**Mobile UV-C room disinfection tower: product brief**

**Who and why**
- Public hospitals buy by tender and score purchase price and repair on site.
- After manual cleaning, staff wheel a tower of UV-C lamps to each side of the bed, leave, and start both from a tablet. A cycle lasts 5 to 10 minutes.

**Volume and cost**
- 300 towers a year.
- Factory cost at most €4,500; tooling at most €40,000 in total.

**Performance**
- At least 350 W of UV-C at 254 nm from the lamps.
- Rated input 1,330 W at 230 V, so that a pair can share one 16 A circuit.
- Corded, with a CEE 7/7 plug. The building provides residual-current protection.

**Size and handling**
- Passes a clear door opening of 800 mm, turned any way.
- At most 1,800 mm tall and 50 kg.
- One person can push it from any side at walking pace, with hands 800 to 1,050 mm above the floor.
- The handle takes 40 N sideways and 150 N downward together, at any point, without bending permanently or tipping the tower, even with blocked wheels.
- It can be parked so that it stays put, and meets doors and beds softly.

**Safety**
- The light goes out when someone moves near the tower, when the room's door opens, or when staff outside stop it.
- None of these may depend on software. A broken lead or one welded switching contact must not leave the next start unprotected.

**Environment**
- Indoors on smooth floors, wiped with wet disinfectant, IP21.
- Outside surfaces stand in the tower's own UV-C light.

**Service**
- Lamps are changed under a 2.4 m ceiling without removing covers.
- Any dust filter is changed without tools.

The designer's answer:

**What the brief fixes first**

The 800 mm door limits the width, and the handle loads ask for a wide stance. These two pull against each other and settle the base. The input of 1,330 W and the output of 350 W settle the lamps.

**Eight lamps in one tier**

A 150 W amalgam lamp turns about 35% of its power into 254 nm light, or 52 W. Six give 312 W, too little. Seven give 364 W, with almost nothing left for ageing. Nine draw 1,350 W before any losses. Eight give 416 W and draw 1,200 W, which leaves 130 W for ballasts, fan and controls.

The lamps are 1,000 mm long. Two tiers above a 582 mm base would stand over 2.5 m tall, so all eight stand side by side on a 145 mm circle. That makes the tower octagonal.

Behind each lamp stands a polished aluminium trough, since stainless steel absorbs most UV-C. A single concentric arc would throw much of the light back into the lamp. Two arcs of 14 mm radius meet in a cusp and throw it past. The section is constant, so it is an extrusion in 6063, 1,003 mm long, with a screw port for both ends.

**Keeping it upright**

Ballasts and switchgear go in the base, where their weight helps. The castor stems stand on a 255 mm radius. At worst the wheels trail 30 mm inward, so with five castors the tipping line lies 255 × cos 36° − 30 = 176 mm from the axis.

The worst hand load is at a ring corner, 375 mm out and 935 mm up: 40 × 0.935 + 150 × (0.375 − 0.176) = 67 N m. The pieces add up to about 43 kg, which resists with 43 × 9.81 × 0.176 = 74 N m. Four castors on the same circle would have their line at 150 mm and resist with 63 N m, so they fail.

The tower must therefore weigh at least 39 kg. The specified estimate of 38 kg gives only 66 N m and would just tip, so the finished tower has to be weighed. The 5 mm stainless floor plate, about 9 kg, helps.

The castors are bought twin-wheel units of 100 mm with total brakes, rated 80 kg each.

**A handle that glass never feels**

A push bar on one side would have to be turned to the user beside a bed. A ring, 700 mm across flats, can be held from any side. Eight spokes carry it to a hub on a central mast, and the reflectors are notched to let them pass. The lamps carry none of this load.

Ring sides are 18 mm square tube. Spokes are 18 × 12 × 1.5 mm tube, set on edge. If one spoke took 150 N at its tip alone, it would see 150 × 347 / 329 mm³ = 158 MPa at the hub, under the 205 MPa yield of 304. The ring shares the load with its neighbours. The 40 N acts in the ring's plane, where the closed ring spreads it over all eight spokes: 40 / 8 × 347 / 256 mm³ = 7 MPa more.

The mast is 50 × 2 mm tube. Inside the hub eight lead holes leave it a third of its wall, and 56 N m makes about 50 MPa there. At its foot it sees about 56 + 40 × 0.35 = 70 N m, or 20 MPa. From there the load runs through a 6 mm flange, four M6 bolts and a 6 mm deck into four welded posts and the floor plate. A bolt pulls with about 70 / 0.09 = 780 N, 20 mm outside the mast. Even a strip of flange only 20 mm wide would see 780 × 20 / 120 mm³ = 130 MPa.

**Through the door, softly**

Sixteen foam bumpers of 76 mm diameter sit in pairs beside the ring's eight corners. With pairs at every second corner only, the other four would meet a flat wall with bare steel, almost 60 mm ahead of the foam. The bumpers make the tower 758 mm across flats and 793 mm at its widest angle, and leave hands about 125 mm of each side. A motion detector sits in each corner, about 4.5 mm behind the line that the bumpers touch.

**Skins without a large mould**

A moulded plastic cover would look smooth, but its tool could take the whole tooling budget, and UV-C embrittles plastic. Paint has the same trouble. The base is therefore 1.5 mm brushed 304, cut by laser and folded: two shells of three facets and two single panels. Tubes are sawn, and flange and top disc are laser-cut. Tooling shrinks to an extrusion die, moulds for the bumper and three small silicone pieces, and a cutting die. Edges at the skirt's foot are broken 0.3 mm where hands meet them.

**Lamps that lift out**

Each lamp stands in a ceramic socket inside a silicone boot. A second boot snaps into the top disc and holds the lamp's head, with 2 mm of free length. The reflectors grow 1,003 × 23×10⁻⁶ × 40 = 0.9 mm for a 40 K rise. A spigot under the disc slides in the mast, so steel and aluminium don't fight.

To change a lamp, its upper boot is pulled out by a tab. The lamp's top goes up through the disc until its foot clears the lower boot, 622 mm above the floor; then the foot swings out. The top rises only a little above 1,630 mm.

**Putting the light out without software**

Eight passive infrared detectors look outward, one from each ring corner, 390 mm off the axis. Each sees 74° to both sides, so neighbouring fields meet 390 × sin 74° / sin 51.5° = 479 mm off the axis. That is 100 mm from the bumpers, too near for anyone to stand unseen. Four detectors would leave wedges out to 773 mm, and someone already there at the start could be burnt.

Each detector has its own input on the controller and closes its line through 4k7 only while it has power and sees no motion, so motion, an open lead and a shorted lead all read as a trip. A trip drops two contactors in series without the processor. A radio receiver for the door contact and the outside stop button feeds each coil through its own contact. Mirror contacts stop the next start if a contactor has welded.

**Power, air and leads**

1,330 W at 230 V is 5.8 A, or 11.6 A for a pair. A two-pole switch with a 10 A thermal breaker and 1.5 mm² cores suit that. Switchgear is standard DIN-rail equipment that a hospital can replace. A controller board takes the tablet's start command by radio, through the aerial on the top disc.

A 120 mm fan draws air through a snap-on filter under the floor plate. It leaves through floor slots of about 8,800 mm², close to the fan's own free area. At 30 m³/h, 130 W warms the air by about 13 K.

Insulation in the column is fluoropolymer. Detector leads run inside the spokes and mast, out of the light. Cord and panel leads lie in loops, so the connection panel can stand 150 mm out before anything is unplugged.

**Building it, opening it**

The posts are welded to floor plate and deck; fan, castors and controller follow. The column is built separately, with its ring, reflectors and sockets, and bolted up from below. Ballast carriers and the wired mains tray go on next. The skins slide in about 3 mm low, and their screws draw them up into a sponge seal under the flange. Lamps and bumpers come last. The filter cover pulls off by hand from under the rear of the skirt.

**Check against the brief**

The feet, the soft guards and the brake pedals' better reach called for below are not yet in the model that follows; they hold up its release.

Door: met, 793 of 800 mm at the widest angle. Height: met, 1,611 of 1,800 mm over the aerial. Mass: about 43 kg on the parts sum, which leaves about 6.5 kg for the feet; to be weighed with them. Handle height: met, 926 to 944 mm, all round, within 800 to 1,050 mm. Handle strength: spokes, mast and flange hold, with at most about 165 of 205 MPa; the hub's pin and set screws, deck and floor plate are to be tested. Tipping under the handle loads: to be tested; 67 of 74 N m at 43 kg, but at 38 kg the tower would tip. Pushing at walking pace: to be tested on smooth floors; missed at a sill, where about 80 N on the ring tips the tower as long as it has no feet.

UV-C output: 416 W expected against 350 W, to be tested. Input: 1,330 W allowed for, to be measured. Supply and plug: met, 230 V through a cord with a CEE 7/7 plug. Motion stop: to be tested; only the 100 mm beside the bumpers are unseen. Start from the tablet, the other safety stops and IP21: to be tested. Lamp and filter change: met; a lamp's top rises to about 1,630 mm under the 2,400 mm ceiling, and the filter cover only snaps on. Parking: two locked castors are to be tested, but after a push from the left only one pedal is in easy reach. Soft contact: missed. A flat wall meets foam first all round, but the foam must give less than the 4.5 mm in front of the detectors, and to stop 43 kg from 1 m/s in that length takes 43 × 1² / (2 × 0.0045) = 4,800 N, which is not soft. A door's edge fits between the bumpers and meets bare tube, and a bed lower than 897 mm passes under the foam and meets the skirt or the lamp column. Life in UV-C light: steel and silicone stand it, but the bumpers' foam and the bought plastic and rubber fittings, such as lenses, aerials, switch, gland and cord, are to be tested. Wet disinfectant: the same pieces and the bare aluminium reflectors are to be tried with the agents that hospitals use.

Cost: not costed; quotes for all parts and tools must be set against €4,500 and €40,000 before release. Folded skins, sawn tube, small moulds and standard switchgear help with both at 300 a year.

Of these weak spots I accept only the last:
- The slim outline tips at about 80 N on the ring against blocked wheels, so it must not be driven at a sill. At the very top, 47 N is enough, about 11% of its weight. Eight fixed feet just off the floor, 370 mm out under the ring's corners, must catch it: their tipping line at 370 × cos 22.5° = 342 mm is enough for the handle loads at 38 kg and, before the tilt onto them takes its share, for 21% of the weight at the top. The arms that carry them have still to be worked out: only 5 mm is free between the tyres and the skirt's foot, and two of the eight arms would run 20 mm beside a castor's stem. What is left must be tested with the feet high enough for sills and the cord, and clear of the swivelling castors and their brake pedals.
- Pushed corner first into a wall, the tower lands on a detector's lens, and door edges and low beds meet bare metal. The detectors need mounts that give way with the foam, and the ring needs soft grips between the bumpers. What keeps low beds off the skirt and the lamps has still to be worked out. All of this must then be tested.
- After a straight push from the front only two brake pedals stand clear of the skirt, and they stick out by up to about 50 mm. After one from the left it is a single pedal, with little more than the tips of two others. Longer pedals or a skirt cut back above them must bring two within a foot's reach from every side.
- The slits between reflectors stay open, so the flange below them has to do the sealing, which the drip test for IP21 must show.

design.py (build123d, millimetres) builds the pieces and their assembly, and ends with product, the parts list, where each made piece names the folder of its shop programs. Its other words: bodies: what moves as one, the first standing still; joins: how the copies of a body hold; joints: a tree, each at 0 in the pose drawn; rolls: how it runs on the floor; cables: drawn only; order: each copy with the way it comes from, and how far; show: about six seconds of the product at work; along: threaded on before the wire is fixed; yearly: how many are made in a year; spec: the ratings, loads, sizes and flows of such a product; drives: what moves each axis. Part 1 of 2:

FILE: design.py
"""Mobile UV-C room disinfection tower: eight lamps in reflector troughs on an octagonal base, pushed by a handle ring."""

from math import acos, atan, atan2, cos, degrees, radians, sin, tan

from build123d import *


UP = (Align.CENTER, Align.CENTER, Align.MIN)
DOWN = (Align.CENTER, Align.CENTER, Align.MAX)
FLIP, OUTWARD = Rot(180, 0, 0), Rot(0, 90, 0)

# Base skin
SIDES = 8
STEP = 360 / SIDES
HALF = radians(STEP / 2)
RIM_Z, NECK_Z = 105, 582  # the wheels swivel under the rim
FOOT_AF, NECK_AF = 576, 200
SKIN_T, SKIN_R = 1.5, 1.5  # sheet and inner bend radius
SEAM_GAP = 1
EDGE_BREAK, FOOT_CORNER = 0.3, 1  # along the skirt's foot and under the floor plate, where a hand meets cut edges
SEAM_SEAL_W, SEAM_SEAL_T, NECK_SEAL_T = 9, 1.5, 3  # closed-cell sponge, squeezed by a third
RETURN_W, RETURN_FROM, RELIEF_W = 12, 42, 2  # the seam returns begin above the floor plate
TAB_IN = 84.5  # the top tabs reach this near to the axis
TAB_SCREW_R, TAB_SCREW_SIDE = 91, 20
LEAN = atan((FOOT_AF - NECK_AF) / 2 / (NECK_Z - RIM_Z))
SLANT = (NECK_Z - RIM_Z) / cos(LEAN)
TAPER = atan((FOOT_AF - NECK_AF) / 2 * tan(HALF) / SLANT)
CORNER_BEND = degrees(acos(cos(LEAN) ** 2 * cos(2 * HALF) + sin(LEAN) ** 2))
RETURN_BEND = 90 + CORNER_BEND / 2
TAB_BEND = 90 - degrees(LEAN)
FACET = Plane((0, -FOOT_AF / 2, RIM_Z), x_dir=(1, 0, 0), z_dir=(0, -cos(LEAN), sin(LEAN)))
CLEAT_W, CLEAT_LEG, CLEAT_TAIL, CLEAT_SCREW_R, CLEAT_SLOT = 50, 18, 12, 260, 8
CLEAT_ACROSS = (0, -55, 70, 55)  # on a panel and on a shell's three facets, clear of the castors

# Fittings of the connection panel: across, and height above the floor
LIGHT_AT, BUTTON_AT, SWITCH_AT, GLAND_AT, DOOR_AERIAL_AT = (23, 535), (-23, 535), (0, 378), (0, 320), (85, 145)
SKIN_STUD_AT, CORD_CLIP_AT = (55, 225), (-62, 228)
SMALL_HOLE, GLAND_HOLE, SWITCH_CUT, BUTTON_STROKE = 12.2, 16.2, (44.5, 22), 1.5

# Castors
CASTOR_R, CASTOR_H, CASTOR_TRAIL, CASTOR_W = 255, 125, 30, 80
WHEEL_D, WHEEL_W, DISC_D, AXLE_D, STEM_D = 100, 22, 84, 8, 12
CASTORS = {"left": -20, "front": -105, "right": 0, "far": -90, "rear": -90}  # the way that each trails
CASTOR_FIRST = 180  # its bearing from the axis; the others follow at even steps

# Frame
PLATE_T, FLOOR_AF = 5, 548
FLOOR_Z = CASTOR_H + PLATE_T
FRAME_TURN = STEP / 2  # the posts stand between the lamp sockets
POST, POST_WALL, POST_R, POST_AT = 20, 2, 3, 42
DECK_W, DECK_T, DECK_HOLE, BOLT_CIRCLE, KEY_HOLE, SPANNER_D = 110, 6, 40, 90, 10, 28
POST_L = NECK_Z - DECK_T - FLOOR_Z
VENT_W, VENT_PITCH = 6, 12
VENTS = [((-165, -15), 100, 11), ((170, 15), 56, 7)]  # middle, slot length, count
FAN_AT, FAN_S, FAN_T, FAN_PITCH, FAN_BORE, FAN_HUB, FAN_FLANGE, GUARD_T = (15, 160), 120, 25, 105, 115.6, 42, 4, 3
MAT_T, COVER_WALL, COVER_PLAY, COVER_BARB, COVER_TAB = 5, 1.5, 0.2, 0.5, (30, 12)  # the dust filter
EARTH_AT, STRAP_AT = (-125, 85), (45, -232)

# Ballasts, mains tray and controller
ALU_T = 2
CARRIER_W, CARRIER_L, CARRIER_Z = 102, 290, 345
CARRIER_PITCHES = (264, 240)  # right and left: the rivet nuts in a post pass each other
BALLAST_L, BALLAST_W, BALLAST_H, BALLAST_CASE, BALLAST_PITCH, BALLAST_SIDE, BALLAST_FOOT = 226, 48, 38, 190, 212, 26, 1.5
TRAY_Y, TRAY_L, TRAY_W, TRAY_H, TRAY_FOOT, TRAY_SCREW_X, TRAY_SCREW_Y = -150, 264, 110, 18, 18, 145, 35
RAIL_X, RAIL_L, RAIL_W, RAIL_H, RAIL_PITCH = -30, 190, 35, 7.5, 150  # EN 60715 TH 35 x 7.5
MAINS_FILTER_X, MAINS_FILTER_PITCH = 98, 76
MODULES = {"inlet": (-106, 20, 56, 42), "distributor": (-77.5, 36, 70, 48), "second contactor": (-45, 27, 84, 60), "first contactor": (-17, 27, 84, 60), "supply": (15, 35, 90, 54), "receiver": (44.5, 22.5, 84, 66)}  # x, width, length, height
INLET_PLUG_H, INLET_PLUG_IN, RECEIVER_JACK_H = 24, 10, 12
BOARD_AT, BOARD_W, BOARD_L, BOARD_T, BOARD_HOLES, STANDOFF_L = (170, 15), 80, 110, 1.6, (70, 100), 15
SOCKET_PITCH, SOCKET_H = {"PH": 2, "XH": 2.5, "VH": 3.96}, {"PH": 8, "XH": 10, "VH": 16.5}  # JST series, with the plug in
BOARD_SOCKETS = {  # x, y, turn, series, ways; no plug fits another socket, but for the detectors', which have one pin-out
    "supply": (-18, -48, 0, "VH", 2), "contactors": (12, -48, 0, "XH", 6), "door": (33, -32, 90, "XH", 4), "panel": (33, -3, 90, "XH", 5),
    "fan": (-15, 48, 0, "XH", 2), "lamp fault": (-33, -30, 90, "PH", 2),
    **{f"detector {k + 1}": (-33 + 10 * (k % 2), -14 + 8 * k, 90, "XH", 3) for k in range(SIDES)},  # in two staggered rows
}
SUPPLY_PIN_HOLE, SOCKET_PINS_OFF = 1.7, 0.5  # the pins stand off the middle of a header
RADIO_AT = (3, 16)  # the U.FL aerial socket on the radio module

# Lamp column
FLANGE_AF, FLANGE_T, FLANGE_CORNER = 206, 6, 8  # it overhangs the neck, so that what runs down the column drips outside
NECK_CORNER = FLANGE_CORNER - (FLANGE_AF - NECK_AF) / 2
DISC_AF, DISC_T, DISC_Z = 196, 4, 1591
FLANGE_Z, TOP_Z = NECK_Z + FLANGE_T, DISC_Z + DISC_T
LAMP_CIRCLE, LAMP_D, LAMP_L = 145, 19, 1000
LAMP_BASE_L, LAMP_CAP_L = 28, 32
PIN_D, PIN_L, PIN_PITCH = 2.3, 7.5, (6.35, 7.92)  # G10q lamp base
LAMP_SOCKET_H, LAMP_SOCKET_NECK, LAMP_SOCKET_FLAT, LAMP_SOCKET_TAIL, PIN_FUNNEL = 7, 14, 6, 14, 5
BOOT_D, LOWER_BOOT_L, UPPER_BOOT_L, BOOT_HEAD_D, BOOT_HEAD_H = 26, 34, 26, 30, 6
BOOT_FOOT, BOOT_SQUEEZE = 1.2, 0.2  # the lower boot's foot is clamped under the socket
BOOT_BORE, BOOT_SEAL, BOOT_SEAL_L, LAMP_PLAY = 20, 18, 4, 2  # the lamp turns freely until its pins are in, and slides above with room for its length to vary
BOOT_HOLE, BOOT_BARB, BOOT_RIB, BOOT_GRIP, BOOT_TAB = 26.4, 0.3, 2, 18.8, (22, 12, 2.5)  # the upper boot's hole, barb, ribs and pull tab
LAMP_SOCKET_Z = FLANGE_Z + BOOT_FOOT - BOOT_SQUEEZE
LAMP_Z = LAMP_SOCKET_Z + LAMP_SOCKET_H
COLUMN_AF, LIP_W, LIP_T, LIP_GAP = 170, 3, 2, 0.6
TROUGH_R, TROUGH_CENTRE, TROUGH_WALL = 14, (69, 9), 1.3  # two arcs meet in a cusp behind the lamp and throw its light past it
PORT_R, PORT_OD, PORT_CORE, PORT_MOUTH, PORT_DEPTH, PORT_WEB = 48.5, 7.5, 3.3, 1.6, 16, 3  # screw port
NOTCH_FLOOR, NOTCH_L = 54.7, 22
REFLECTOR_L = DISC_Z - FLANGE_Z
MAST_D, MAST_WALL, MAST_SHORT = 50, 2, 2
WELD_PLAY, HUB_PLAY = 0.4, 0.6  # round the mast, in the flange and in the hub
MAST_Z = NECK_Z + MAST_SHORT
MAST_L = DISC_Z - MAST_SHORT - MAST_Z
SPIGOT_PLAY, SPIGOT_L, SPIGOT_CHAMFER = 1, 18, 1  # for the raw bore of a welded tube
SPIGOT_D = MAST_D - 2 * MAST_WALL - SPIGOT_PLAY
AERIAL_D, AERIAL_H, AERIAL_STEM, AERIAL_STEM_L = 42, 16, 12, 22

# Handle ring
RING_Z, RING_AF, RING_TUBE, RING_WALL, TUBE_R, SPOKE_W = 935, 700, 18, 1.5, 2, 12
SPOKE_WALL, SPOKE_R, SPOKE_COPE, WELD_VENT = 1.5, 2.5, 1, 3
RING_MID = (RING_AF - RING_TUBE) / 2
SIDE_L = 2 * (RING_MID * tan(HALF) - SPOKE_W / 2 / cos(HALF))
HUB_D, HUB_BORE, HUB_L, HUB_CHAMFER = 59, MAST_D + HUB_PLAY, 70, 0.8
HUB_PIN_Z, HUB_PIN_D, HUB_SCREW_Z, HUB_SCREW_L = 23, 6, 23, 5
LEAD_HOLE, MAST_LEAD_HOLE = 10, 12  # deburred on both sides; a sheathed lead passes with its plug, which is 9.3 across corners
LEAD_DROP = RING_TUBE / 2 - SPOKE_WALL - LEAD_HOLE / 2  # the hub's hole is flush with the spoke's floor, so the plug meets no ledge
SPOKE_END = round(RING_AF / 2 / cos(HALF) - SPOKE_W / 2 * tan(HALF), 1)
SPOKE_L = SPOKE_END - HUB_D / 2
SPOKE_VENT_X = RING_MID / cos(HALF) - HUB_D / 2
BUNG_FLANGE, DETECTOR_D = 6, 10  # the lens sees 74 degrees to each side past the bumpers, and stays within their reach
BUNG_L, BUNG_RIBS, BUNG_GRIP, DETECTOR_STEM, DETECTOR_STEM_L, STRETCH = 24, (3, 12, 18), (0.8, 0.3), 6.5, 16, 0.4
BUMPER_D, BUMPER_L, BUMPER_EDGE, BUMPER_FROM = 76, 68, 18, 10
BUMPER_SLIT, BUMPER_GRIP = 2, 2

# Metric fasteners
CLEAR = {4: 4.5, 6: 6.6, 12: 12.5}
CLINCH_HOLE, RIVET_HOLE, RIVET_HEAD, SINK_D = 5.4, 6, 1, 9  # M4
WIDE_HOLE = 5.5  # for M4 where bends or welds lie between the screws
STUD_L, STUD_FLANGE, RING_T, CLIP_T = 12, 1, 0.8, 1.6  # M5 weld studs, and what they hold
BUTTON_HEADS = {3: (5.7, 1.65, 2), 4: (7.6, 2.2, 2.5)}  # ISO 7380: head, height, key
WASHERS = {5: (5.3, 10, 1), 12: (13, 24, 2.5)}  # ISO 7089: bore, outside, thickness
NUTS = {4: (7, 3.2, 5), 5: (8, 4.7, 6.2), 12: (18, 10.8, 14.4)}  # across flats, height, height with the nylon ring


def turn(angle):
    return Rot(0, 0, angle)


def level(z):
    return Pos(0, 0, z)


def octagon(across_flats, corner):
    with BuildSketch() as outline:
        RegularPolygon(across_flats / 2, SIDES, major_radius=False, rotation=STEP / 2)
        fillet(outline.vertices(), corner)
    return outline.sketch


def on_panel(across, height):
    """A place on the outside of the front facet, z outward."""
    return FACET.location * Pos(across, (height - RIM_Z) / cos(LEAN))


def setback(angle, t=SKIN_T, r=SKIN_R):
    """From the sharp outer corner of a bend to where its radius begins."""
    return (r + t) * tan(radians(angle) / 2)


def fold(face, a, b, angle, t=SKIN_T, r=SKIN_R, inward=True):
    """The bend along a to b of a sheet that lies under face and left of that line, and the face of the flange beyond: y runs away from the bend."""
    a, b, n = face.from_local_coords(a), face.from_local_coords(b), face.z_dir
    along = (b - a).normalized()
    hinge = Axis(a - n * (r + t), along) if inward else Axis(a + n * r, -along)
    bend = Solid.revolve(Face(Wire.make_polygon([a, b, b - n * t, a - n * t])), angle, hinge)
    swing = Axis((0, 0, 0), hinge.direction)
    return bend, Plane(hinge.position + ((a + b) / 2 - hinge.position).rotate(swing, angle), x_dir=-along, z_dir=n.rotate(swing, angle))


def edge_point(height, back):
    """On the right edge of a facet, so far up the slope and so far in from the sharp corner."""
    return Vector(FOOT_AF / 2 * tan(HALF) - height * tan(TAPER) - back / cos(TAPER), height)


def facet_edge(seam):
    """The right edge of a facet from the rim upward; its last two points bound the bend."""
    top = SLANT - setback(TAB_BEND)
    if not seam:
        return [edge_point(0, setback(CORNER_BEND)), edge_point(top, setback(CORNER_BEND))]
    gap = SEAM_GAP / 2 / sin(radians(RETURN_BEND))
    plain, back = gap + SKIN_T * tan(radians(CORNER_BEND) / 2), gap + setback(RETURN_BEND)
    up, out, start = Vector(-sin(TAPER), cos(TAPER)), Vector(cos(TAPER), sin(TAPER)), edge_point(RETURN_FROM, back)
    relief = [start - up * RELIEF_W + out * (back - plain), start - up * RELIEF_W - out, start - out]
    return [edge_point(0, plain), *relief, start, edge_point(top, back)]


def facet(left_seam, right_seam):
    """The front facet with its top tab, a return at each seam, and the bend to its right neighbour where that is the same sheet."""
    right, left = facet_edge(right_seam), [Vector(-p.X, p.Y) for p in reversed(facet_edge(left_seam))]
    tab_from, tab_to = right[-1] - Vector(1, 0), left[0] + Vector(1, 0)
    tab_l = NECK_AF / 2 - setback(TAB_BEND) - TAB_IN
    with BuildPart() as sheet:
        with BuildSketch(FACET) as outline:
            Polygon(*right, *left, align=None)
            feet = outline.vertices().group_by(Axis.Y)[0].sort_by(Axis.X)
            if left_seam or right_seam:
                fillet([foot for foot, seam in zip(feet, (left_seam, right_seam)) if seam], FOOT_CORNER)
        extrude(amount=-SKIN_T)
        add(fold(FACET, tab_from, tab_to, TAB_BEND)[0])
        with BuildSketch(Plane.XY.offset(NECK_Z)):
            narrow = tab_l * tan(HALF)
            Polygon((tab_to.X, -TAB_IN - tab_l), (tab_from.X, -TAB_IN - tab_l), (tab_from.X - narrow, -TAB_IN), (tab_to.X + narrow, -TAB_IN), align=None)
            with Locations((-TAB_SCREW_SIDE, -TAB_SCREW_R), (TAB_SCREW_SIDE, -TAB_SCREW_R)):
                Circle(CLINCH_HOLE / 2, mode=Mode.SUBTRACT)
        extrude(amount=-SKIN_T)
        for seam, a, b in ((right_seam, right[-2], right[-1]), (left_seam, left[0], left[1])):
            if seam:
                bend, flange = fold(FACET, a, b, RETURN_BEND)
                add(bend)
                with BuildSketch(flange):
                    Trapezoid((b - a).length, RETURN_W, 70, align=(Align.CENTER, Align.MIN))
                extrude(amount=-SKIN_T)
        if not right_seam:
            add(fold(FACET, *right, CORNER_BEND)[0])
    return sheet.part


def rim_edges(skin):
    """The outer and the inner cut edge along a skin's foot, and up its seams as far as the returns."""
    low = [e for e in skin.edges() if e.center().Z < RIM_Z + RETURN_FROM / 2]
    return [e for e in low if e.geom_type == GeomType.CIRCLE or e.length > 2 * SKIN_T]


def make_side_shell(dressed=True):
    with BuildPart() as shell:
        add(facet(True, False), rotation=(0, 0, -STEP))
        add(facet(False, False))
        add(facet(False, True), rotation=(0, 0, STEP))
        if dressed:
            chamfer(rim_edges(shell), EDGE_BREAK)
    return shell.part


def make_rear_panel(dressed=True):
    with BuildPart() as panel:
        add(facet(True, True))
        if dressed:
            chamfer(rim_edges(panel), EDGE_BREAK)
    return panel.part


def make_connection_panel(dressed=True):
    with BuildPart() as panel:
        add(make_rear_panel(dressed))
        with Locations(on_panel(*LIGHT_AT), on_panel(*BUTTON_AT)):
            Hole(SMALL_HOLE / 2, 2 * SKIN_T)
        with Locations(on_panel(*GLAND_AT), on_panel(*DOOR_AERIAL_AT)):
            Hole(GLAND_HOLE / 2, 2 * SKIN_T)
        with Locations(on_panel(*SWITCH_AT)):
            Box(*SWITCH_CUT, 4 * SKIN_T, mode=Mode.SUBTRACT)
    return panel.part


SEAM_FROM, SEAM_TO = facet_edge(True)[-2:]
SEAM_L = round((SEAM_TO - SEAM_FROM).length)
RETURNS = [fold(FACET, a, b, RETURN_BEND)[1].location for a, b in ((SEAM_FROM, SEAM_TO), (Vector(-SEAM_TO.X, SEAM_TO.Y), Vector(-SEAM_FROM.X, SEAM_FROM.Y)))]


def make_seam_seal():
    """A self-adhesive strip on a panel's return, drawn unsqueezed."""
    with BuildPart() as seal:
        with BuildSketch(Plane.YZ):
            Rectangle(SEAM_SEAL_W, SEAM_SEAL_T, align=Align.MIN)
        extrude(amount=SEAM_L / 2, both=True)
    return seal.part


def make_neck_seal():
    """Stuck under the flange's overhang, it closes the reliefs between the top tabs; the skins are drawn up into it. Drawn unsqueezed."""
    with BuildPart() as seal:
        with BuildSketch():
            add(octagon(FLANGE_AF, FLANGE_CORNER))
            add(octagon(NECK_AF, NECK_CORNER), mode=Mode.SUBTRACT)
        extrude(amount=-NECK_SEAL_T)
    return seal.part


def make_skin_cleat():
    """Spot welded inside a facet, it reaches under the floor plate."""
    reach = FOOT_AF / 2 - (CASTOR_H - RIM_Z) * tan(LEAN) - SKIN_T / cos(LEAN) - setback(TAB_BEND) - CLEAT_SCREW_R
    bend, leg = fold(Plane.XY, (-CLEAT_W / 2, -reach), (CLEAT_W / 2, -reach), TAB_BEND)
    with BuildPart() as cleat:
        with BuildSketch() as foot:
            with Locations((0, -reach)):
                Rectangle(CLEAT_W, reach + CLEAT_TAIL, align=(Align.CENTER, Align.MIN))
            fillet(foot.vertices().group_by(Axis.Y)[-1], 4)
            SlotOverall(CLEAT_SLOT, CLEAR[4], rotation=90, mode=Mode.SUBTRACT)
        extrude(amount=-SKIN_T)
        add(bend)
        with BuildSketch(leg):
            Rectangle(CLEAT_W, CLEAT_LEG, align=(Align.CENTER, Align.MIN))
        extrude(amount=-SKIN_T)
    return cleat.part


# Patterns that several pieces share
FACETS = [turn(STEP * k) for k in range(SIDES)]  # of what is drawn on the front facet, counted to the right
FRAME_SIDES = [turn(FRAME_TURN + 90 * k) for k in range(4)]
SPOKES = [turn(STEP / 2 + STEP * k) for k in range(SIDES)]
HUB_SCREWS = [turn(a) * level(z) for a in (-STEP, STEP) for z in (-HUB_SCREW_Z, HUB_SCREW_Z)]  # they push along the pin
LAMP_PLACES = [f * Pos(LAMP_CIRCLE / 2, 0) for f in FACETS]
PORT_PLACES = [f * Pos(PORT_R, 0) for f in FACETS]
TAB_PLACES = [f * Pos(x, -TAB_SCREW_R) for f in FACETS for x in (-TAB_SCREW_SIDE, TAB_SCREW_SIDE)]
CLEAT_PLACES = [f * Pos(x, -CLEAT_SCREW_R) for f, x in zip(FACETS, 2 * CLEAT_ACROSS)]
BOLT_PLACES = [f * Pos(BOLT_CIRCLE / 2, 0) for f in FRAME_SIDES]
CASTOR_PLACES = [Pos(p.position) * turn(trail) for p, trail in zip(PolarLocations(CASTOR_R, len(CASTORS), CASTOR_FIRST), CASTORS.values())]
FAN_HOLES = [Pos(*FAN_AT) * p for p in GridLocations(FAN_PITCH, FAN_PITCH, 2, 2)]
TRAY_HOLES = [Pos(0, TRAY_Y) * p for p in GridLocations(2 * TRAY_SCREW_X, 2 * TRAY_SCREW_Y, 2, 2)]
TRAY_NUTS = [Pos(RAIL_X + s * RAIL_PITCH / 2, 0) for s in (-1, 1)] + [Pos(MAINS_FILTER_X, s * MAINS_FILTER_PITCH / 2) for s in (-1, 1)]
STANDOFF_PLACES = [Pos(*BOARD_AT) * p for p in GridLocations(*BOARD_HOLES, 2, 2)]
CARRIER_HOLES = [Pos(x, s * pitch / 2) for x, pitch in zip((POST_AT, -POST_AT), CARRIER_PITCHES) for s in (-1, 1)]
CARRIER_NUTS = list(GridLocations(2 * BALLAST_SIDE, BALLAST_PITCH, 2, 2))
POST_HOLES = [turn(a) * Pos(POST / 2, 0, CARRIER_Z - FLOOR_Z + s * pitch / 2) * OUTWARD for a, pitch in zip((0, 90), CARRIER_PITCHES) for s in (-1, 1)]


def make_floor_plate(dressed=True):
    with BuildPart() as plate:
        with BuildSketch():
            add(octagon(FLOOR_AF, 10))
            for middle, length, count in VENTS:
                with Locations(middle), GridLocations(0, VENT_PITCH, 1, count):
                    SlotOverall(length, VENT_W, mode=Mode.SUBTRACT)
        extrude(amount=PLATE_T)
        if dressed:
            chamfer(plate.faces().sort_by(Axis.Z)[0].edges(), EDGE_BREAK)
        for places, d in (([FAN_AT], FAN_BORE), (CASTOR_PLACES, CLEAR[12]), (FAN_HOLES, CLEAR[4]), (CLEAT_PLACES + TRAY_HOLES, 4), (STANDOFF_PLACES, 3)):
            with Locations(*places):
                Hole(d / 2)
    return plate.part


def make_post():
    with BuildPart() as post:
        with BuildSketch():
            RectangleRounded(POST, POST, POST_R)
            RectangleRounded(POST - 2 * POST_WALL, POST - 2 * POST_WALL, POST_R - POST_WALL, mode=Mode.SUBTRACT)
        extrude(amount=POST_L)
        with Locations(*POST_HOLES):
            Hole(RIVET_HOLE / 2, 2 * POST_WALL)
    return post.part


def make_deck():
    with BuildPart() as deck:
        with BuildSketch():
            RectangleRounded(DECK_W, DECK_W, 4)
            Circle(DECK_HOLE / 2, mode=Mode.SUBTRACT)
            with PolarLocations(BOLT_CIRCLE / 2, 4):
                Circle(CLEAR[6] / 2, mode=Mode.SUBTRACT)
            for circle, d in ((2 * PORT_R, KEY_HOLE), (LAMP_CIRCLE, SPANNER_D)):  # the reflectors' screws and the sockets' nuts are reached from below
                with PolarLocations(circle / 2, SIDES, -FRAME_TURN):
                    Circle(d / 2, mode=Mode.SUBTRACT)
        extrude(amount=DECK_T)
    return deck.part


def make_ballast_carrier():
    with BuildPart() as carrier:
        with BuildSketch():
            RectangleRounded(CARRIER_W, CARRIER_L, 4)
            with Locations(*CARRIER_HOLES):
                Circle(WIDE_HOLE / 2, mode=Mode.SUBTRACT)
            with Locations(*CARRIER_NUTS):
                Circle(CLINCH_HOLE / 2, mode=Mode.SUBTRACT)
        extrude(amount=ALU_T)
    return carrier.part


def make_mains_tray():
    """A hat section; its top face is z = 0."""
    flat, wall = TRAY_L / 2 - 2 * ALU_T, TRAY_H - 4 * ALU_T
    down, side = fold(Plane.XY, (flat, -TRAY_W / 2), (flat, TRAY_W / 2), 90, ALU_T, ALU_T)
    out, foot = fold(side, (TRAY_W / 2, wall), (-TRAY_W / 2, wall), 90, ALU_T, ALU_T, inward=False)
    with BuildPart() as tray:
        with BuildSketch():
            with Locations((flat / 2, 0)):
                Rectangle(flat, TRAY_W)
        extrude(amount=-ALU_T)
        add(down)
        with BuildSketch(side):
            Rectangle(TRAY_W, wall, align=(Align.CENTER, Align.MIN))
        extrude(amount=-ALU_T)
        add(out)
        with BuildSketch(foot) as sole:
            Rectangle(TRAY_W, TRAY_FOOT, align=(Align.CENTER, Align.MIN))
            fillet(sole.vertices().group_by(Axis.Y)[-1], 4)
            with Locations((0, TRAY_SCREW_X - TRAY_L / 2 - ALU_T)), GridLocations(2 * TRAY_SCREW_Y, 0, 2, 1):
                SlotOverall(CLEAR[4] + 2, CLEAR[4], rotation=90, mode=Mode.SUBTRACT)
        extrude(amount=-ALU_T)
        mirror(about=Plane.YZ)
        with Locations(*TRAY_NUTS):
            Hole(CLINCH_HOLE / 2)
    return tray.part


def make_controller_board():
    with BuildPart() as board:
        with BuildSketch():
            RectangleRounded(BOARD_W, BOARD_L, 3)
            with GridLocations(*BOARD_HOLES, 2, 2):
                Circle(1.6, mode=Mode.SUBTRACT)
            with Locations(Pos(*BOARD_SOCKETS["supply"][:2]) * Pos(0, SOCKET_PINS_OFF)), GridLocations(SOCKET_PITCH["VH"], 0, 2, 1):
                Circle(SUPPLY_PIN_HOLE / 2, mode=Mode.SUBTRACT)
        extrude(amount=BOARD_T)
    return board.part


def keyed_round(d, flat):
    """A circle with one flat toward +x, which keeps a lamp socket from turning."""
    with BuildSketch() as outline:
        Circle(d / 2)
        with Locations((flat, 0)):
            Rectangle(d, d, align=(Align.MIN, Align.CENTER), mode=Mode.SUBTRACT)
    return outline.sketch


def make_lamp_flange():
    with BuildPart() as flange:
        with BuildSketch():
            add(octagon(FLANGE_AF, FLANGE_CORNER))
            Circle((MAST_D + WELD_PLAY) / 2, mode=Mode.SUBTRACT)
            with Locations(*LAMP_PLACES):
                add(keyed_round(LAMP_SOCKET_NECK + 0.5, LAMP_SOCKET_FLAT + 0.25), mode=Mode.SUBTRACT)
        extrude(amount=FLANGE_T)
        with Locations(*TAB_PLACES):
            Hole(WIDE_HOLE / 2)
        with Locations(*BOLT_PLACES):
            Hole(3)  # M6, for the deck's bolts
        with Locations(*[p * FLIP for p in PORT_PLACES]):
            CounterSinkHole(CLEAR[4] / 2, SINK_D / 2, counter_sink_angle=90)
    return flange.part


def make_top_disc():
    with BuildPart() as disc:
        with BuildSketch():
            add(octagon(DISC_AF, FLANGE_CORNER))
            Circle(CLEAR[AERIAL_STEM] / 2, mode=Mode.SUBTRACT)
            with Locations(*LAMP_PLACES):
                Circle(BOOT_HOLE / 2, mode=Mode.SUBTRACT)
        extrude(amount=DISC_T)
        with Locations(*[p * level(DISC_T) for p in PORT_PLACES]):
            CounterSinkHole(CLEAR[4] / 2, SINK_D / 2, counter_sink_angle=90)
    return disc.part


def make_mast():
    with BuildPart() as mast:
        with BuildSketch():
            Circle(MAST_D / 2)
            Circle(MAST_D / 2 - MAST_WALL, mode=Mode.SUBTRACT)
        extrude(amount=MAST_L)
        with Locations(*[s * Pos(MAST_D / 2, 0, RING_Z - LEAD_DROP - MAST_Z) * OUTWARD for s in SPOKES]):
            Hole(MAST_LEAD_HOLE / 2, 3 * MAST_WALL)
        with Locations(Pos(0, 0, RING_Z + HUB_PIN_Z - MAST_Z) * OUTWARD):
            Hole(HUB_PIN_D / 2)
    return mast.part


def make_mast_spigot():
    """Clamped under the top disc by the aerial; it slides in the mast as the reflectors grow with heat."""
    with BuildPart() as spigot:
        Cylinder(SPIGOT_D / 2, SPIGOT_L, align=DOWN)
        chamfer(spigot.edges().filter_by(GeomType.CIRCLE), SPIGOT_CHAMFER)
        Hole(AERIAL_STEM / 2)  # M12
    return spigot.part


def reflector_section():
    """The extrusion, with the tower's axis at the origin: a cusped trough behind the lamp, two lips and an open screw port."""
    tip, centre = COLUMN_AF / 2, Vector(TROUGH_CENTRE)
    wedge = lambda x: x * tan(HALF) - LIP_GAP / 2 / cos(HALF)
    mouth = Vector(tip, wedge(tip) - LIP_W)
    touch = atan2(mouth.Y - centre.Y, tip - centre.X) + acos(TROUGH_R / (mouth - centre).length)
    normal = Vector(cos(touch), sin(touch))
    inner, outer = centre + normal * TROUGH_R, centre + normal * (TROUGH_R + TROUGH_WALL)
    under = Vector(tip - LIP_T, outer.Y - (tip - LIP_T - outer.X) * normal.X / normal.Y)
    cusp, back = Vector(centre.X - (TROUGH_R ** 2 - centre.Y ** 2) ** 0.5, 0), centre - Vector(TROUGH_R + TROUGH_WALL, 0)
    with BuildSketch() as section:
        with BuildLine():
            RadiusArc(cusp, inner, TROUGH_R)
            Polyline(inner, mouth, (tip, wedge(tip)), (tip - LIP_T, wedge(tip - LIP_T)), under, outer)
            RadiusArc(back, outer, TROUGH_R + TROUGH_WALL)
            mirror(about=Plane.XZ)
            Line(back, (back.X, -back.Y))
        make_face()
        fillet(section.vertices().group_by(Axis.X)[-1] + [section.vertices().sort_by_distance(cusp)[0]], 0.5)
        with Locations((PORT_R, 0)):
            Circle(PORT_OD / 2)
            Rectangle(back.X + TROUGH_WALL - PORT_R, PORT_WEB, align=(Align.MIN, Align.CENTER))
            Circle(PORT_CORE / 2, mode=Mode.SUBTRACT)
            Rectangle(PORT_OD, PORT_MOUTH, align=(Align.MAX, Align.CENTER), mode=Mode.SUBTRACT)
    return section.sketch


def make_reflector():
    with BuildPart() as reflector:
        extrude(reflector_section(), amount=REFLECTOR_L, dir=(0, 0, 1))
        with Locations((NOTCH_FLOOR, 0, RING_Z - FLANGE_Z)):  # lets two spokes pass
            Box(COLUMN_AF, COLUMN_AF, NOTCH_L, align=(Align.MIN, Align.CENTER, Align.CENTER), mode=Mode.SUBTRACT)
        with Locations(Pos(PORT_R, 0, REFLECTOR_L), Pos(PORT_R, 0, 0) * FLIP):
            Hole(2, PORT_DEPTH)  # M4
    return reflector.part


def make_lower_boot():
    """Its foot is clamped under the socket and seals the flange's hole; it grips only the last few millimetres of the lamp's base."""
    r, bore, grip, hole = BOOT_D / 2, BOOT_BORE / 2, BOOT_SEAL / 2, (LAMP_SOCKET_NECK + 0.5) / 2
    seal = LAMP_Z - FLANGE_Z + BOOT_SEAL_L
    with BuildPart() as boot:
        with BuildSketch(Plane.XZ):
            Polygon((hole, 0), (r, 0), (r, LOWER_BOOT_L), (bore + 1.5, LOWER_BOOT_L), (bore, LOWER_BOOT_L - 3), (bore, seal + 3), (grip, seal),
                    (grip, BOOT_FOOT), (hole, BOOT_FOOT), align=None)
        revolve(axis=Axis.Z)
    return boot.part


def make_upper_boot():
    """Snaps into the top disc, whose upper face is z = 0, and is peeled out by its tab. Three ribs cushion the lamp's cap and leave the ramped barb room to give."""
    r, bore, barb, foot = BOOT_D / 2, BOOT_BORE / 2, BOOT_HOLE / 2 + BOOT_BARB, -DISC_T - UPPER_BOOT_L
    roof = LAMP_Z + LAMP_L + LAMP_PLAY - TOP_Z
    length, width, thick = BOOT_TAB
    with BuildPart() as boot:
        with BuildSketch(Plane.XZ) as half:
            Polygon((0, roof), (bore, roof), (bore, foot), (r - 1, foot), (r, foot + 1), (r, -DISC_T - 3), (barb, -DISC_T - 1.1), (barb, -DISC_T - 0.6),
                    (r, -DISC_T + 0.4), (r, 0), (BOOT_HEAD_D / 2, 0), (BOOT_HEAD_D / 2, BOOT_HEAD_H), (0, BOOT_HEAD_H), align=None)
            fillet(half.vertices().group_by(Axis.Y)[-1].sort_by(Axis.X)[-1], 3)
        revolve(axis=Axis.Z)
        with BuildSketch(Plane.XY.offset(foot)):
            with PolarLocations((BOOT_GRIP + BOOT_RIB) / 2, 3):
                Circle(BOOT_RIB / 2)
        extrude(amount=roof - foot)
        with Locations((0, 0, foot)):
            Cone(bore + 0.8, bore - 1, 4, align=UP, mode=Mode.SUBTRACT)  # lead-in
        with BuildSketch(Plane.XZ):
            with Locations((-BOOT_HEAD_D / 2 - length, BOOT_HEAD_H - thick / 2)):
                Rectangle(length + 5, thick, align=(Align.MIN, Align.CENTER))
                Circle(0.8 * thick)
        extrude(amount=width / 2, both=True)
    return boot.part


def make_ring_hub():
    with BuildPart() as hub:
        Cylinder(HUB_D / 2, HUB_L)
        Hole(HUB_BORE / 2)
        chamfer(hub.edges().filter_by(GeomType.CIRCLE), HUB_CHAMFER)
        with Locations(*[s * Pos(HUB_D / 2, 0, -LEAD_DROP) * OUTWARD for s in SPOKES]):
            Hole(LEAD_HOLE / 2, 8)
        with Locations(Pos(0, 0, HUB_PIN_Z) * OUTWARD):
            Hole(HUB_PIN_D / 2)
        with Locations(*[s * Pos(HUB_D / 2, 0) * OUTWARD for s in HUB_SCREWS]):
            Hole(2, 8)  # M4 set screws take up the play
    return hub.part


def make_spoke():
    with BuildPart() as spoke:
        with BuildSketch(Plane.YZ.offset(-SPOKE_COPE)):
            RectangleRounded(SPOKE_W, RING_TUBE, SPOKE_R)
            RectangleRounded(SPOKE_W - 2 * SPOKE_WALL, RING_TUBE - 2 * SPOKE_WALL, SPOKE_R - SPOKE_WALL, mode=Mode.SUBTRACT)
        extrude(amount=SPOKE_L + SPOKE_COPE)
        with Locations((-HUB_D / 2, 0)):  # coped, so that it sits on the hub all round for its weld
            Cylinder(HUB_D / 2, HUB_L, mode=Mode.SUBTRACT)
        with Locations(Pos(SPOKE_VENT_X, 0) * Rot(90, 0, 0)):  # vents the ring's hollows while they are welded shut
            Hole(WELD_VENT / 2)
    return spoke.part


def make_ring_side():
    with BuildPart() as side:
        with BuildSketch(Plane.YZ):
            RectangleRounded(RING_TUBE, RING_TUBE, TUBE_R)
            RectangleRounded(RING_TUBE - 2 * RING_WALL, RING_TUBE - 2 * RING_WALL, TUBE_R - RING_WALL, mode=Mode.SUBTRACT)
        extrude(amount=SIDE_L / 2 + RING_TUBE, both=True)
        for end in (-1, 1):  # mitred against the spokes
            split(bisect_by=Plane((end * SIDE_L / 2, 0, 0), z_dir=(-end * cos(HALF), -sin(HALF), 0)))
    return side.part


def make_detector_bung():
    """Its ribs grip in a spoke; it is stretched over the detector's plug, and is drawn out with it."""
    high, wide = RING_TUBE - 2 * SPOKE_WALL, SPOKE_W - 2 * SPOKE_WALL
    with BuildPart() as bung:
        with BuildSketch():
            RectangleRounded(RING_TUBE, SPOKE_W, SPOKE_R)
        extrude(amount=BUNG_FLANGE)
        with BuildSketch():
            RectangleRounded(high - 0.2, wide - 0.2, 1)
        extrude(amount=-BUNG_L)
        chamfer(bung.faces().sort_by(Axis.Z)[0].edges(), 0.5)
        with BuildSketch(*[Plane.XY.offset(-z) for z in BUNG_RIBS]):
            RectangleRounded(high + BUNG_GRIP[0], wide + BUNG_GRIP[1], 1)
        extrude(amount=-1.5)
        Hole((DETECTOR_STEM - STRETCH) / 2)
    return bung.part


def make_bumper():
    """A foam sleeve along z; it is opened at its slit, toward +y, put over the ring and pushed up to its neighbour."""
    with BuildPart() as bumper:
        Cylinder(BUMPER_D / 2, BUMPER_L)
        fillet(bumper.edges().filter_by(GeomType.CIRCLE), BUMPER_EDGE)
        with BuildSketch():
            RectangleRounded(RING_TUBE - BUMPER_GRIP, RING_TUBE - BUMPER_GRIP, TUBE_R)
            Rectangle(BUMPER_SLIT, BUMPER_D, align=(Align.CENTER, Align.MIN))
        extrude(amount=BUMPER_L, both=True, mode=Mode.SUBTRACT)
        with Locations(*[level(end * (BUMPER_L / 2 + BUMPER_FROM)) * Rot(-end * STEP / 2, 0, 0) for end in (-1, 1)]):
            Box(RING_TUBE + 1, 2 * BUMPER_D, SPOKE_W + 1, mode=Mode.SUBTRACT)  # room for the spoke
    return bumper.part


# Bought: lamps and their fittings

def make_lamp_tube():
    with BuildPart() as tube:
        with BuildSketch(Plane.XY.offset(LAMP_BASE_L)):
            Circle(LAMP_D / 2)
            Circle(LAMP_D / 2 - 1, mode=Mode.SUBTRACT)
        extrude(amount=LAMP_L - LAMP_BASE_L - LAMP_CAP_L)
    return tube.part


def make_lamp_base():
    with BuildPart() as base:
        Cylinder(LAMP_D / 2, LAMP_BASE_L, align=UP)
        chamfer(base.edges().sort_by(Axis.Z)[0], 0.8)
        with GridLocations(*PIN_PITCH, 2, 2):
            Cylinder(PIN_D / 2, PIN_L, align=DOWN)
    return base.part


def make_lamp_cap():
    with BuildPart() as cap:
        with Locations((0, 0, LAMP_L)):
            Cylinder(LAMP_D / 2, LAMP_CAP_L, align=DOWN)
        chamfer(cap.edges().sort_by(Axis.Z)[-1], 0.8)
    return cap.part


def make_lamp_socket():
    with BuildPart() as socket:
        Cylinder(LAMP_D / 2, LAMP_SOCKET_H, align=UP)
        chamfer(socket.edges().sort_by(Axis.Z)[-1], 0.8)
        extrude(keyed_round(LAMP_SOCKET_NECK, LAMP_SOCKET_FLAT), amount=-LAMP_SOCKET_TAIL)
        with Locations((0, 0, LAMP_SOCKET_H)), GridLocations(*PIN_PITCH, 2, 2):
            CounterSinkHole(PIN_D / 2, PIN_FUNNEL / 2, PIN_L + 1, 90)  # the lamp is turned until its pins drop in
    return socket.part


def panel_nut(thread, across_flats, height, behind):
    """The nut of a panel fitting, so far behind the panel's front."""
    with BuildPart() as nut:
        with BuildSketch(Plane.XY.offset(-behind)):
            RegularPolygon(across_flats / 2, 6, major_radius=False, rotation=30)
            Circle(thread / 2, mode=Mode.SUBTRACT)
        extrude(amount=-height)
    return nut.part


def make_lamp_socket_nut():
    return panel_nut(LAMP_SOCKET_NECK, 17, 4, FLANGE_T)


def make_ballast():
    with BuildPart() as ballast:
        with BuildSketch():
            RectangleRounded(BALLAST_W, BALLAST_L, 4)
            with GridLocations(0, BALLAST_PITCH, 1, 2):
                Circle(CLEAR[4] / 2, mode=Mode.SUBTRACT)
        extrude(amount=BALLAST_FOOT)
        Box(BALLAST_W, BALLAST_CASE, BALLAST_H, align=UP)
        fillet(ballast.edges().filter_by(Axis.Y).group_by(Axis.Z)[-1], 3)
        add(make_ballast_insert(), mode=Mode.SUBTRACT)
    return ballast.part


def make_ballast_insert():
    """The plug-in terminals at both ends, and the potted electronics between them as one block"""
    with BuildPart() as insert:
        with Locations((0, 0, 10)):
            Box(BALLAST_W - 10, BALLAST_CASE + 6, BALLAST_H - 14, align=UP)
    return insert.part


def make_motion_detector():
    with BuildPart() as detector:
        Cylinder(DETECTOR_D / 2, DETECTOR_D * 0.8, align=UP)
        fillet(detector.edges().sort_by(Axis.Z)[-1], DETECTOR_D * 0.45)  # Fresnel dome
        Cylinder(DETECTOR_STEM / 2, DETECTOR_STEM_L, align=DOWN)  # its pins in the lead's three-way plug
    return detector.part


def make_aerial():
    with BuildPart() as aerial:
        Cylinder(AERIAL_D / 2, AERIAL_H, align=UP)
        fillet(aerial.edges().sort_by(Axis.Z)[-1], 2)
        Cylinder(AERIAL_STEM / 2, AERIAL_STEM_L, align=DOWN)
        chamfer(aerial.edges().sort_by(Axis.Z)[0], 1)
    return aerial.part


# Bought: castors. The seat is z = 0, and the wheels trail toward +x.

AXLE = Pos(CASTOR_TRAIL, 0, WHEEL_D / 2 - CASTOR_H)
FORK_W = CASTOR_W - 2 * WHEEL_W - 1
PEDAL_W, PEDAL_L, PEDAL_STROKE = 26, 42, 18
PEDAL = AXLE * Pos(27, 0, 20) * Rot(0, 20, 0)  # released


def make_castor_stem():
    with BuildPart() as stem:
        Cylinder(STEM_D / 2, 25, align=UP)
        chamfer(stem.edges().sort_by(Axis.Z)[-1], 1)
        with BuildSketch():
            RegularPolygon(12, 6, major_radius=False)
        extrude(amount=-5)
        Cylinder(STEM_D / 2, 45, align=DOWN)
    return stem.part


def make_castor_fork():
    top, axle = -5.2, AXLE.position.Z
    with BuildPart() as fork:
        with BuildSketch(Plane.XZ):
            with Locations((CASTOR_TRAIL, axle)):
                Circle(DISC_D / 2 - 2)
            with BuildLine():
                Polyline((0, axle), (0, top - 3), (10, top - 3), (CASTOR_TRAIL - 8, axle + 48), (CASTOR_TRAIL + 31, axle + 25), close=True)
            make_face()
        extrude(amount=FORK_W / 2, both=True)
        with Locations((0, 0, top)):
            Cylinder(FORK_W / 2, 55, align=DOWN)
        with Locations(PEDAL * Pos(-5.5, 0, -3)):
            Box(PEDAL_L, PEDAL_W + 0.6, 20, align=(Align.MIN, Align.CENTER, Align.CENTER), mode=Mode.SUBTRACT)
        with Locations(PEDAL * Rot(90, 0, 0)):
            Cylinder(2.05, FORK_W - 2, mode=Mode.SUBTRACT)
        with Locations(AXLE * Rot(90, 0, 0)):
            Cylinder(AXLE_D / 2, CASTOR_W - 10)
        Hole(STEM_D / 2 + 0.05, 45.2)
    return fork.part


def make_castor_pedal():
    """About its pivot, along +x."""
    with BuildPart() as pedal:
        with BuildSketch(Plane.XZ):
            SlotCenterPoint(((PEDAL_L - 4) / 2, 0), (0, 0), 8)
            with Locations(*[(PEDAL_L - x, 4) for x in (6, 11, 16)]):  # tread
                Circle(1, mode=Mode.SUBTRACT)
        extrude(amount=PEDAL_W / 2, both=True)
        Cylinder(2, FORK_W - 2.4, rotation=(90, 0, 0))
    return pedal.part


def make_castor_wheel():
    """About z, with its inner face on z = 0."""
    with BuildPart() as wheel:
        Cylinder(DISC_D / 2, WHEEL_W, align=UP)
        fillet(wheel.edges().sort_by(Axis.Z)[-1], 1)
        with BuildSketch(Plane.XY.offset(WHEEL_W)):
            Circle(DISC_D / 2 - 6)
            Circle(12, mode=Mode.SUBTRACT)
        extrude(amount=-1.5, mode=Mode.SUBTRACT)
        Hole(AXLE_D / 2 + 0.05, WHEEL_W - 4.8)
    return wheel.part


def make_castor_tyre():
    with BuildPart() as tyre:
        Cylinder(WHEEL_D / 2, WHEEL_W - 1, align=UP)
        fillet(tyre.edges().filter_by(GeomType.CIRCLE), 5)
        Hole(DISC_D / 2)
    return tyre.part


# Bought: cooling. The fan's outlet is z = 0, and it blows toward -z.

def make_fan_frame():
    with BuildPart() as frame:
        with BuildSketch(Plane.XY, Plane.XY.offset(FAN_T - FAN_FLANGE)):
            RectangleRounded(FAN_S, FAN_S, 6)
        extrude(amount=FAN_FLANGE)
        Cylinder(FAN_S / 2 - 0.2, FAN_T, align=UP)
        Hole(FAN_BORE / 2)
        with BuildSketch():  # the motor's base on four struts
            Circle(FAN_HUB / 2)
            Rectangle(FAN_BORE + 2, 4.4)
            Rectangle(4.4, FAN_BORE + 2)
        extrude(amount=3.4)
        Cylinder(1.5, 15, align=UP)
        with GridLocations(FAN_PITCH, FAN_PITCH, 2, 2):
            Hole(2.15)
    return frame.part


def make_fan_rotor():
    low, high, tip = 3.8, FAN_T - 0.5, FAN_BORE / 2 - 1.5
    with BuildPart() as blade:
        for r, pitch in ((FAN_HUB / 2 - 3, 48), (tip + 2, 28)):
            half = 0.45 * (high - low) / sin(radians(pitch))
            with BuildSketch(Plane((r, 0, (low + high) / 2), (0, cos(radians(pitch)), sin(radians(pitch))), (1, 0, 0))):
                with BuildLine():
                    ThreePointArc((-half, 0), (0, half * 0.14 + 1.3), (half, 0))
                    ThreePointArc((half, 0), (0, half * 0.14), (-half, 0))
                make_face()
        loft()
        with Locations((0, 0, low)):
            Cylinder(tip, high - low, align=UP, mode=Mode.INTERSECT)
    with BuildPart() as rotor:
        with Locations((0, 0, low)):
            Cylinder(FAN_HUB / 2, high - low, align=UP)
        with PolarLocations(0, 7):
            add(blade.part)
        Hole(1.55, 15.2)
    return rotor.part


def make_fan_guard():
    with BuildPart() as guard:
        with BuildSketch():
            RectangleRounded(FAN_S, FAN_S, 6)
            for r in range(57, 12, -9):
                Circle(r, mode=Mode.SUBTRACT)
                Circle(r - 7)
            Rectangle(FAN_S, 3)
            Rectangle(3, FAN_S)
            with GridLocations(FAN_PITCH, FAN_PITCH, 2, 2):
                Circle(CLEAR[4] / 2, mode=Mode.SUBTRACT)
        extrude(amount=-GUARD_T)
    return guard.part


def make_fan_filter():
    """The guard under the floor plate, with a rebate in two edges for the cover's barbs."""
    with BuildPart() as base:
        add(make_fan_guard())
        with GridLocations(FAN_S, 0, 2, 1):
            Box(2, COVER_TAB[0] + 2, GUARD_T / 2, align=DOWN, mode=Mode.SUBTRACT)
    return base.part


def make_filter_mat():
    with BuildPart() as mat:
        with Locations((0, 0, -GUARD_T)):
            Cylinder(FAN_S / 2, MAT_T, align=DOWN)
    return mat.part


def make_filter_cover():
    """It holds the mat, and is pulled off by its tab from under the rear of the skirt, with no tool."""
    inside, floor, top = FAN_S + 2 * COVER_PLAY, -GUARD_T - MAT_T, -0.2
    with BuildPart() as cover:
        with BuildSketch(Plane.XY.offset(floor)):
            RectangleRounded(inside + 2 * COVER_WALL, inside + 2 * COVER_WALL, 6 + COVER_WALL)
            with Locations((0, inside / 2)):
                RectangleRounded(COVER_TAB[0], 2 * COVER_TAB[1], 4)
            with GridLocations(29, 29, 4, 4):
                RectangleRounded(26, 26, 2, mode=Mode.SUBTRACT)
        extrude(amount=-COVER_WALL)
        with BuildSketch(Plane.XY.offset(floor)):
            RectangleRounded(inside + 2 * COVER_WALL, inside + 2 * COVER_WALL, 6 + COVER_WALL)
            RectangleRounded(inside, inside, 6, mode=Mode.SUBTRACT)
        extrude(amount=top - floor)
        with BuildSketch(Plane.XZ):
            Polygon((inside / 2, top), (FAN_S / 2 - COVER_BARB, 0.2 - GUARD_T / 2), (FAN_S / 2, -GUARD_T / 2), (inside / 2, -GUARD_T / 2), align=None)
            mirror(about=Plane.YZ)
        extrude(amount=COVER_TAB[0] / 2, both=True)
    return cover.part


# Bought: switchgear. The rail's foot is z = 0, and it runs along x.

def make_din_rail():
    with BuildPart() as rail:
        with BuildSketch(Plane.YZ):
            Polygon((0, 0), (13.5, 0), (13.5, RAIL_H - 1), (RAIL_W / 2, RAIL_H - 1), (RAIL_W / 2, RAIL_H), (12.5, RAIL_H), (12.5, 1), (0, 1), align=None)
            mirror(about=Plane.YZ)
        extrude(amount=RAIL_L / 2, both=True)
        with GridLocations(RAIL_PITCH, 0, 2, 1):
            Hole(CLEAR[4] / 2)
    return rail.part


def din_module(width, length, height, poles):
    """A case that snaps over the rail's lips: shoulders with a terminal screw for each pole, and a raised front."""
    shoulder = RAIL_H + 0.7 * height
    with BuildPart() as module:
        with BuildSketch(Plane.YZ):
            with Locations((0, RAIL_H - 4)):
                Rectangle(length, shoulder - RAIL_H + 4, align=(Align.CENTER, Align.MIN))
                Rectangle(length / 2, height + 4, align=(Align.CENTER, Align.MIN))
            with Locations((0, RAIL_H)):
                Rectangle(RAIL_W, 1, align=(Align.CENTER, Align.MAX), mode=Mode.SUBTRACT)
                Rectangle(RAIL_W - 1.2, 4, align=(Align.CENTER, Align.MAX), mode=Mode.SUBTRACT)
        extrude(amount=width / 2, both=True)
        if poles:
            with Locations((0, 0, shoulder)), GridLocations(width / poles, 0.75 * length, poles, 2):
                Hole(2.3, 4)
    return module.part


def make_inlet_terminals():
    with BuildPart() as terminals:
        add(din_module(*MODULES["inlet"][1:], 3))
        add(make_inlet_plug(), mode=Mode.SUBTRACT)
    return terminals.part


def make_inlet_plug():
    """The cord is wired to it on the bench; it latches in the top of the inlet terminals, one way round."""
    _, width, length, height = MODULES["inlet"]
    with BuildPart() as plug:
        with BuildSketch(Plane.XY.offset(RAIL_H + height)) as nose:
            Rectangle(width - 4, length / 4)
            chamfer(nose.vertices().group_by(Axis.Y)[0], 2)
        extrude(amount=-INLET_PLUG_IN)
        with BuildSketch(Plane.XY.offset(RAIL_H + height)):
            RectangleRounded(width - 1, length / 3, 2)
        extrude(amount=INLET_PLUG_H)
    return plug.part


def make_distribution_terminals():
    return din_module(*MODULES["distributor"][1:], 3)


def make_contactor():
    """Two poles for the lamps, and the mirror contact beside them."""
    return din_module(*MODULES["first contactor"][1:], 3)


def make_power_supply():
    return din_module(*MODULES["supply"][1:], 4)


def make_door_receiver():
    """Its two contacts are closed only while the door contact reports a shut door and a released stop button."""
    _, width, length, height = MODULES["receiver"]
    with BuildPart() as receiver:
        add(din_module(width, length, height, 3))
        with Locations((0, 0, RAIL_H + height)):
            Cylinder(4, RECEIVER_JACK_H, align=UP)  # SMA jack with the aerial's plug on it
    return receiver.part


def make_rail_end_stop():
    return din_module(7, 46, 28, 0)

def make_mains_filter():
    with BuildPart() as unit:
        with BuildSketch():
            RectangleRounded(30, MAINS_FILTER_PITCH + 12, 5)
            with GridLocations(0, MAINS_FILTER_PITCH, 1, 2):
                Circle(CLEAR[4] / 2, mode=Mode.SUBTRACT)
        extrude(amount=1)
        with BuildSketch():
            RectangleRounded(48, 56, 4)
        extrude(amount=40)
        add(make_mains_filter_insert(), mode=Mode.SUBTRACT)
    return unit.part


def make_mains_filter_insert():
    """The shrouded terminals at both ends, and the potted chokes between them as one block"""
    with BuildPart() as insert:
        with Locations((0, 0, 28)):
            Box(36, 64, 14)
        with Locations((0, 0, 28)), GridLocations(26, 0, 2, 1):
            Box(10, 76, 10)
    return insert.part


def board_socket(series, ways):
    """A shrouded JST header and the lead's keyed plug in it as one piece"""
    pitch, (ends, depth, height) = SOCKET_PITCH[series], {"PH": (1.9, 4.5, 6), "XH": (2.4, 5.75, 7)}[series]
    with BuildPart() as socket:
        Box(pitch * ways + ends, depth, height, align=UP)
        Box(pitch * ways + ends - 1.6, depth - 1.6, SOCKET_H[series], align=UP)
        with Locations((0, -depth / 2, height - 3)), GridLocations(pitch * (ways - 1), 0, 2, 1):
            Box(1, 1.2, 4, align=UP, mode=Mode.SUBTRACT)  # keyways
    return socket.part


def make_supply_socket():
    """A JST VH header and the lead's latching plug on it as one piece"""
    width = 2 * SOCKET_PITCH["VH"]
    with BuildPart() as socket:
        Box(width, 8.5, 3.2, align=UP)
        with Locations((0, -0.85)):
            Box(width, 6.8, SOCKET_H["VH"], align=UP)
        with Locations((0, 3.4)):
            Box(width / 2, 1.7, 14, align=UP)  # latch
    return socket.part


def make_contactor_socket():
    return board_socket(*BOARD_SOCKETS["contactors"][3:])


def make_door_socket():
    return board_socket(*BOARD_SOCKETS["door"][3:])


def make_panel_socket():
    return board_socket(*BOARD_SOCKETS["panel"][3:])


def make_fan_socket():
    return board_socket(*BOARD_SOCKETS["fan"][3:])


def make_lamp_fault_socket():
    return board_socket(*BOARD_SOCKETS["lamp fault"][3:])


def make_detector_socket():
    return board_socket(*BOARD_SOCKETS["detector 1"][3:])


def make_weld_stud():
    """ISO 13918 PT, M5."""
    with BuildPart() as stud:
        Cylinder(3.25, STUD_FLANGE, align=UP)
        Cylinder(2.5, STUD_L, align=UP)
        chamfer(stud.edges().sort_by(Axis.Z)[-1], 0.5)
    return stud.part


def make_ring_terminal():
    with BuildPart() as terminal:
        with BuildSketch():
            Circle(4.75)
            Rectangle(9, 3.4, align=(Align.MIN, Align.CENTER))
            Circle(2.65, mode=Mode.SUBTRACT)
        extrude(amount=RING_T)
        with BuildSketch(Plane.YZ.offset(7.3)):
            with Locations((0, 2)):
                Circle(2.45)
        extrude(amount=10.5)
    return terminal.part


# Bought: panel fittings. The panel's front is z = 0.

def make_indicator_bezel():
    with BuildPart() as bezel:
        Cylinder(7, 2, align=UP)
        chamfer(bezel.edges().sort_by(Axis.Z)[-1], 0.7)
        Cylinder(6, 24, align=DOWN)
        with Locations((0, 0, 2)):
            Hole(4, 4)
    return bezel.part


def make_indicator_lens():
    with BuildPart() as lens:
        with Locations((0, 0, -2)):
            Cylinder(4, 5.5, align=UP)
        fillet(lens.edges().sort_by(Axis.Z)[-1], 1.4)
    return lens.part


def make_indicator_nut():
    return panel_nut(12, 15, 2.5, SKIN_T)


def make_reset_button_body():
    with BuildPart() as body:
        Cylinder(7, 1.5, align=UP)
        chamfer(body.edges().sort_by(Axis.Z)[-1], 0.8)
        Cylinder(6, 12, align=DOWN)
        Cylinder(5, 18, align=DOWN)
        with Locations((0, 0, -18)), GridLocations(5, 0, 2, 1):
            Box(0.5, 2.2, 5, align=DOWN)
        with Locations((0, 0, 1.5)):
            Hole(4.6, 4.1)
    return body.part


def make_reset_button():
    with BuildPart() as button:
        with Locations((0, 0, -1)):
            Cylinder(4.5, 2.8, align=UP)
        fillet(button.edges().sort_by(Axis.Z)[-1], 0.25)
    return button.part


def make_reset_button_nut():
    return panel_nut(12, 14, 3, SKIN_T)


SWITCH_RIM, SWITCH_DEPTH, SWITCH_TAB_L, SWITCH_TILT = 2.2, 36, 9, 8
SWITCH_TABS = [(-12, -5.5), (-12, 5.5), (12, -5.5), (12, 5.5)]


def make_main_switch_housing():
    """The switch is the circuit breaker too: an overload throws the rocker to off, and it is reset from outside."""
    length, width = SWITCH_CUT
    with BuildPart() as housing:
        with BuildSketch():
            RectangleRounded(length + 5, width + 4, 1)
        extrude(amount=SWITCH_RIM)
        chamfer(housing.faces().sort_by(Axis.Z)[-1].edges(), 0.5)
        Box(length - 0.3, width - 0.3, SWITCH_DEPTH, align=DOWN)
        with BuildSketch(Plane.XZ):  # snap wedges
            Polygon((length / 2 - 0.2, -SKIN_T + 0.3), (length / 2 + 0.55, -SKIN_T - 0.8), (length / 2 - 0.2, -11), align=None)
            mirror(about=Plane.YZ)
        extrude(amount=5, both=True)
        with Locations((0, 0, -5.6)):
            Box(length - 2.3, width - 1.7, 10, align=UP, mode=Mode.SUBTRACT)
        with Locations(Pos(0, 0, SWITCH_RIM / 2) * Rot(90, 0, 0)):
            Cylinder(0.65, width - 0.8, mode=Mode.SUBTRACT)
        with Locations(*[(x, y, -SWITCH_DEPTH) for x, y in SWITCH_TABS]):
            Box(0.8, 6.3, SWITCH_TAB_L, align=DOWN)
    return housing.part


def make_main_switch_rocker():
    """About its pivot, level."""
    r, top = SWITCH_CUT[0] / 2 - 1.3, SWITCH_RIM / 2 + 0.3
    rise = r * tan(radians(SWITCH_TILT))
    with BuildPart() as rocker:
        with BuildSketch(Plane.XZ):
            Circle(r)
            Polygon((0, top), (-r, top + rise), (-r, -2), (r, -2), (r, top + rise), align=None, mode=Mode.INTERSECT)
        extrude(amount=SWITCH_CUT[1] / 2 - 1, both=True)
        Cylinder(0.6, SWITCH_CUT[1] - 0.9, rotation=(90, 0, 0))
    return rocker.part


CORD_D, GLAND_H, CLIP_R, CLIP_REACH = 8.4, 23, 6.3, 12.5


def make_cord_gland():
    with BuildPart() as gland:
        with BuildSketch(Plane.XY.offset(6.5)):
            Circle(9.1)
        extrude(amount=GLAND_H - 6.5)
        fillet(gland.edges().sort_by(Axis.Z)[-1], 3.5)
        for z, height in ((0, 5.5), (6.5, 8)):  # the body's hexagon and the dome nut's
            with BuildSketch(Plane.XY.offset(z)):
                RegularPolygon(9.5, 6, major_radius=False)
            extrude(amount=height)
        Cylinder(8, 16)
        Hole(CORD_D / 2)
    return gland.part


def make_cord_clip():
    """About its stud, drawn shut on the cord; band and lining as one"""
    with BuildPart() as clip:
        with BuildSketch():
            Circle(6)
            Rectangle(CLIP_REACH, 12, align=(Align.MAX, Align.CENTER))
            Circle(2.65, mode=Mode.SUBTRACT)
        extrude(amount=CLIP_T)
        with BuildSketch(Plane.XZ):
            with Locations((-CLIP_REACH, CLIP_R)):
                Circle(CLIP_R)
                Circle(CORD_D / 2, mode=Mode.SUBTRACT)
        extrude(amount=7.2, both=True)
    return clip.part


def make_cord_gland_nut():
    return panel_nut(16, 22, 5, SKIN_T)


def make_door_aerial():
    with BuildPart() as aerial:
        Cylinder(11, 12, align=UP)
        fillet(aerial.edges().sort_by(Axis.Z)[-1], 5)
        Cylinder(8, 12, align=DOWN)
    return aerial.part


def make_door_aerial_nut():
    return panel_nut(16, 19, 3, SKIN_T)


PLUG_D, PLUG_L = 39.5, 62


def make_mains_plug():
    """CEE 7/7; its face is z = 0, and the cord leaves toward +z."""
    with BuildPart() as plug:
        with BuildSketch():
            Circle(18.4)
            with GridLocations(36.8, 0, 2, 1):
                Rectangle(5, 5.4, mode=Mode.SUBTRACT)
            with GridLocations(0, 50.4, 1, 2):
                Rectangle(9, 20, mode=Mode.SUBTRACT)
        extrude(amount=17.5)
        with Locations((0, 0, 17.5)):
            Cylinder(PLUG_D / 2, 4, align=UP)
        with Locations((0, 0, 21.5)):
            Cone(PLUG_D / 2, 9, 16.5, align=UP)
        Cylinder(5.2, PLUG_L, align=UP)
        with Locations(*[(0, 0, z) for z in range(41, PLUG_L, 5)]):
            Cylinder(6.6, 3)
    return plug.part


def make_mains_plug_pins():
    with BuildPart() as pins:
        with GridLocations(19, 0, 2, 1):
            Cylinder(2.4, 19, align=DOWN)
        fillet(pins.edges().group_by(Axis.Z)[0], 1.6)
    return pins.part
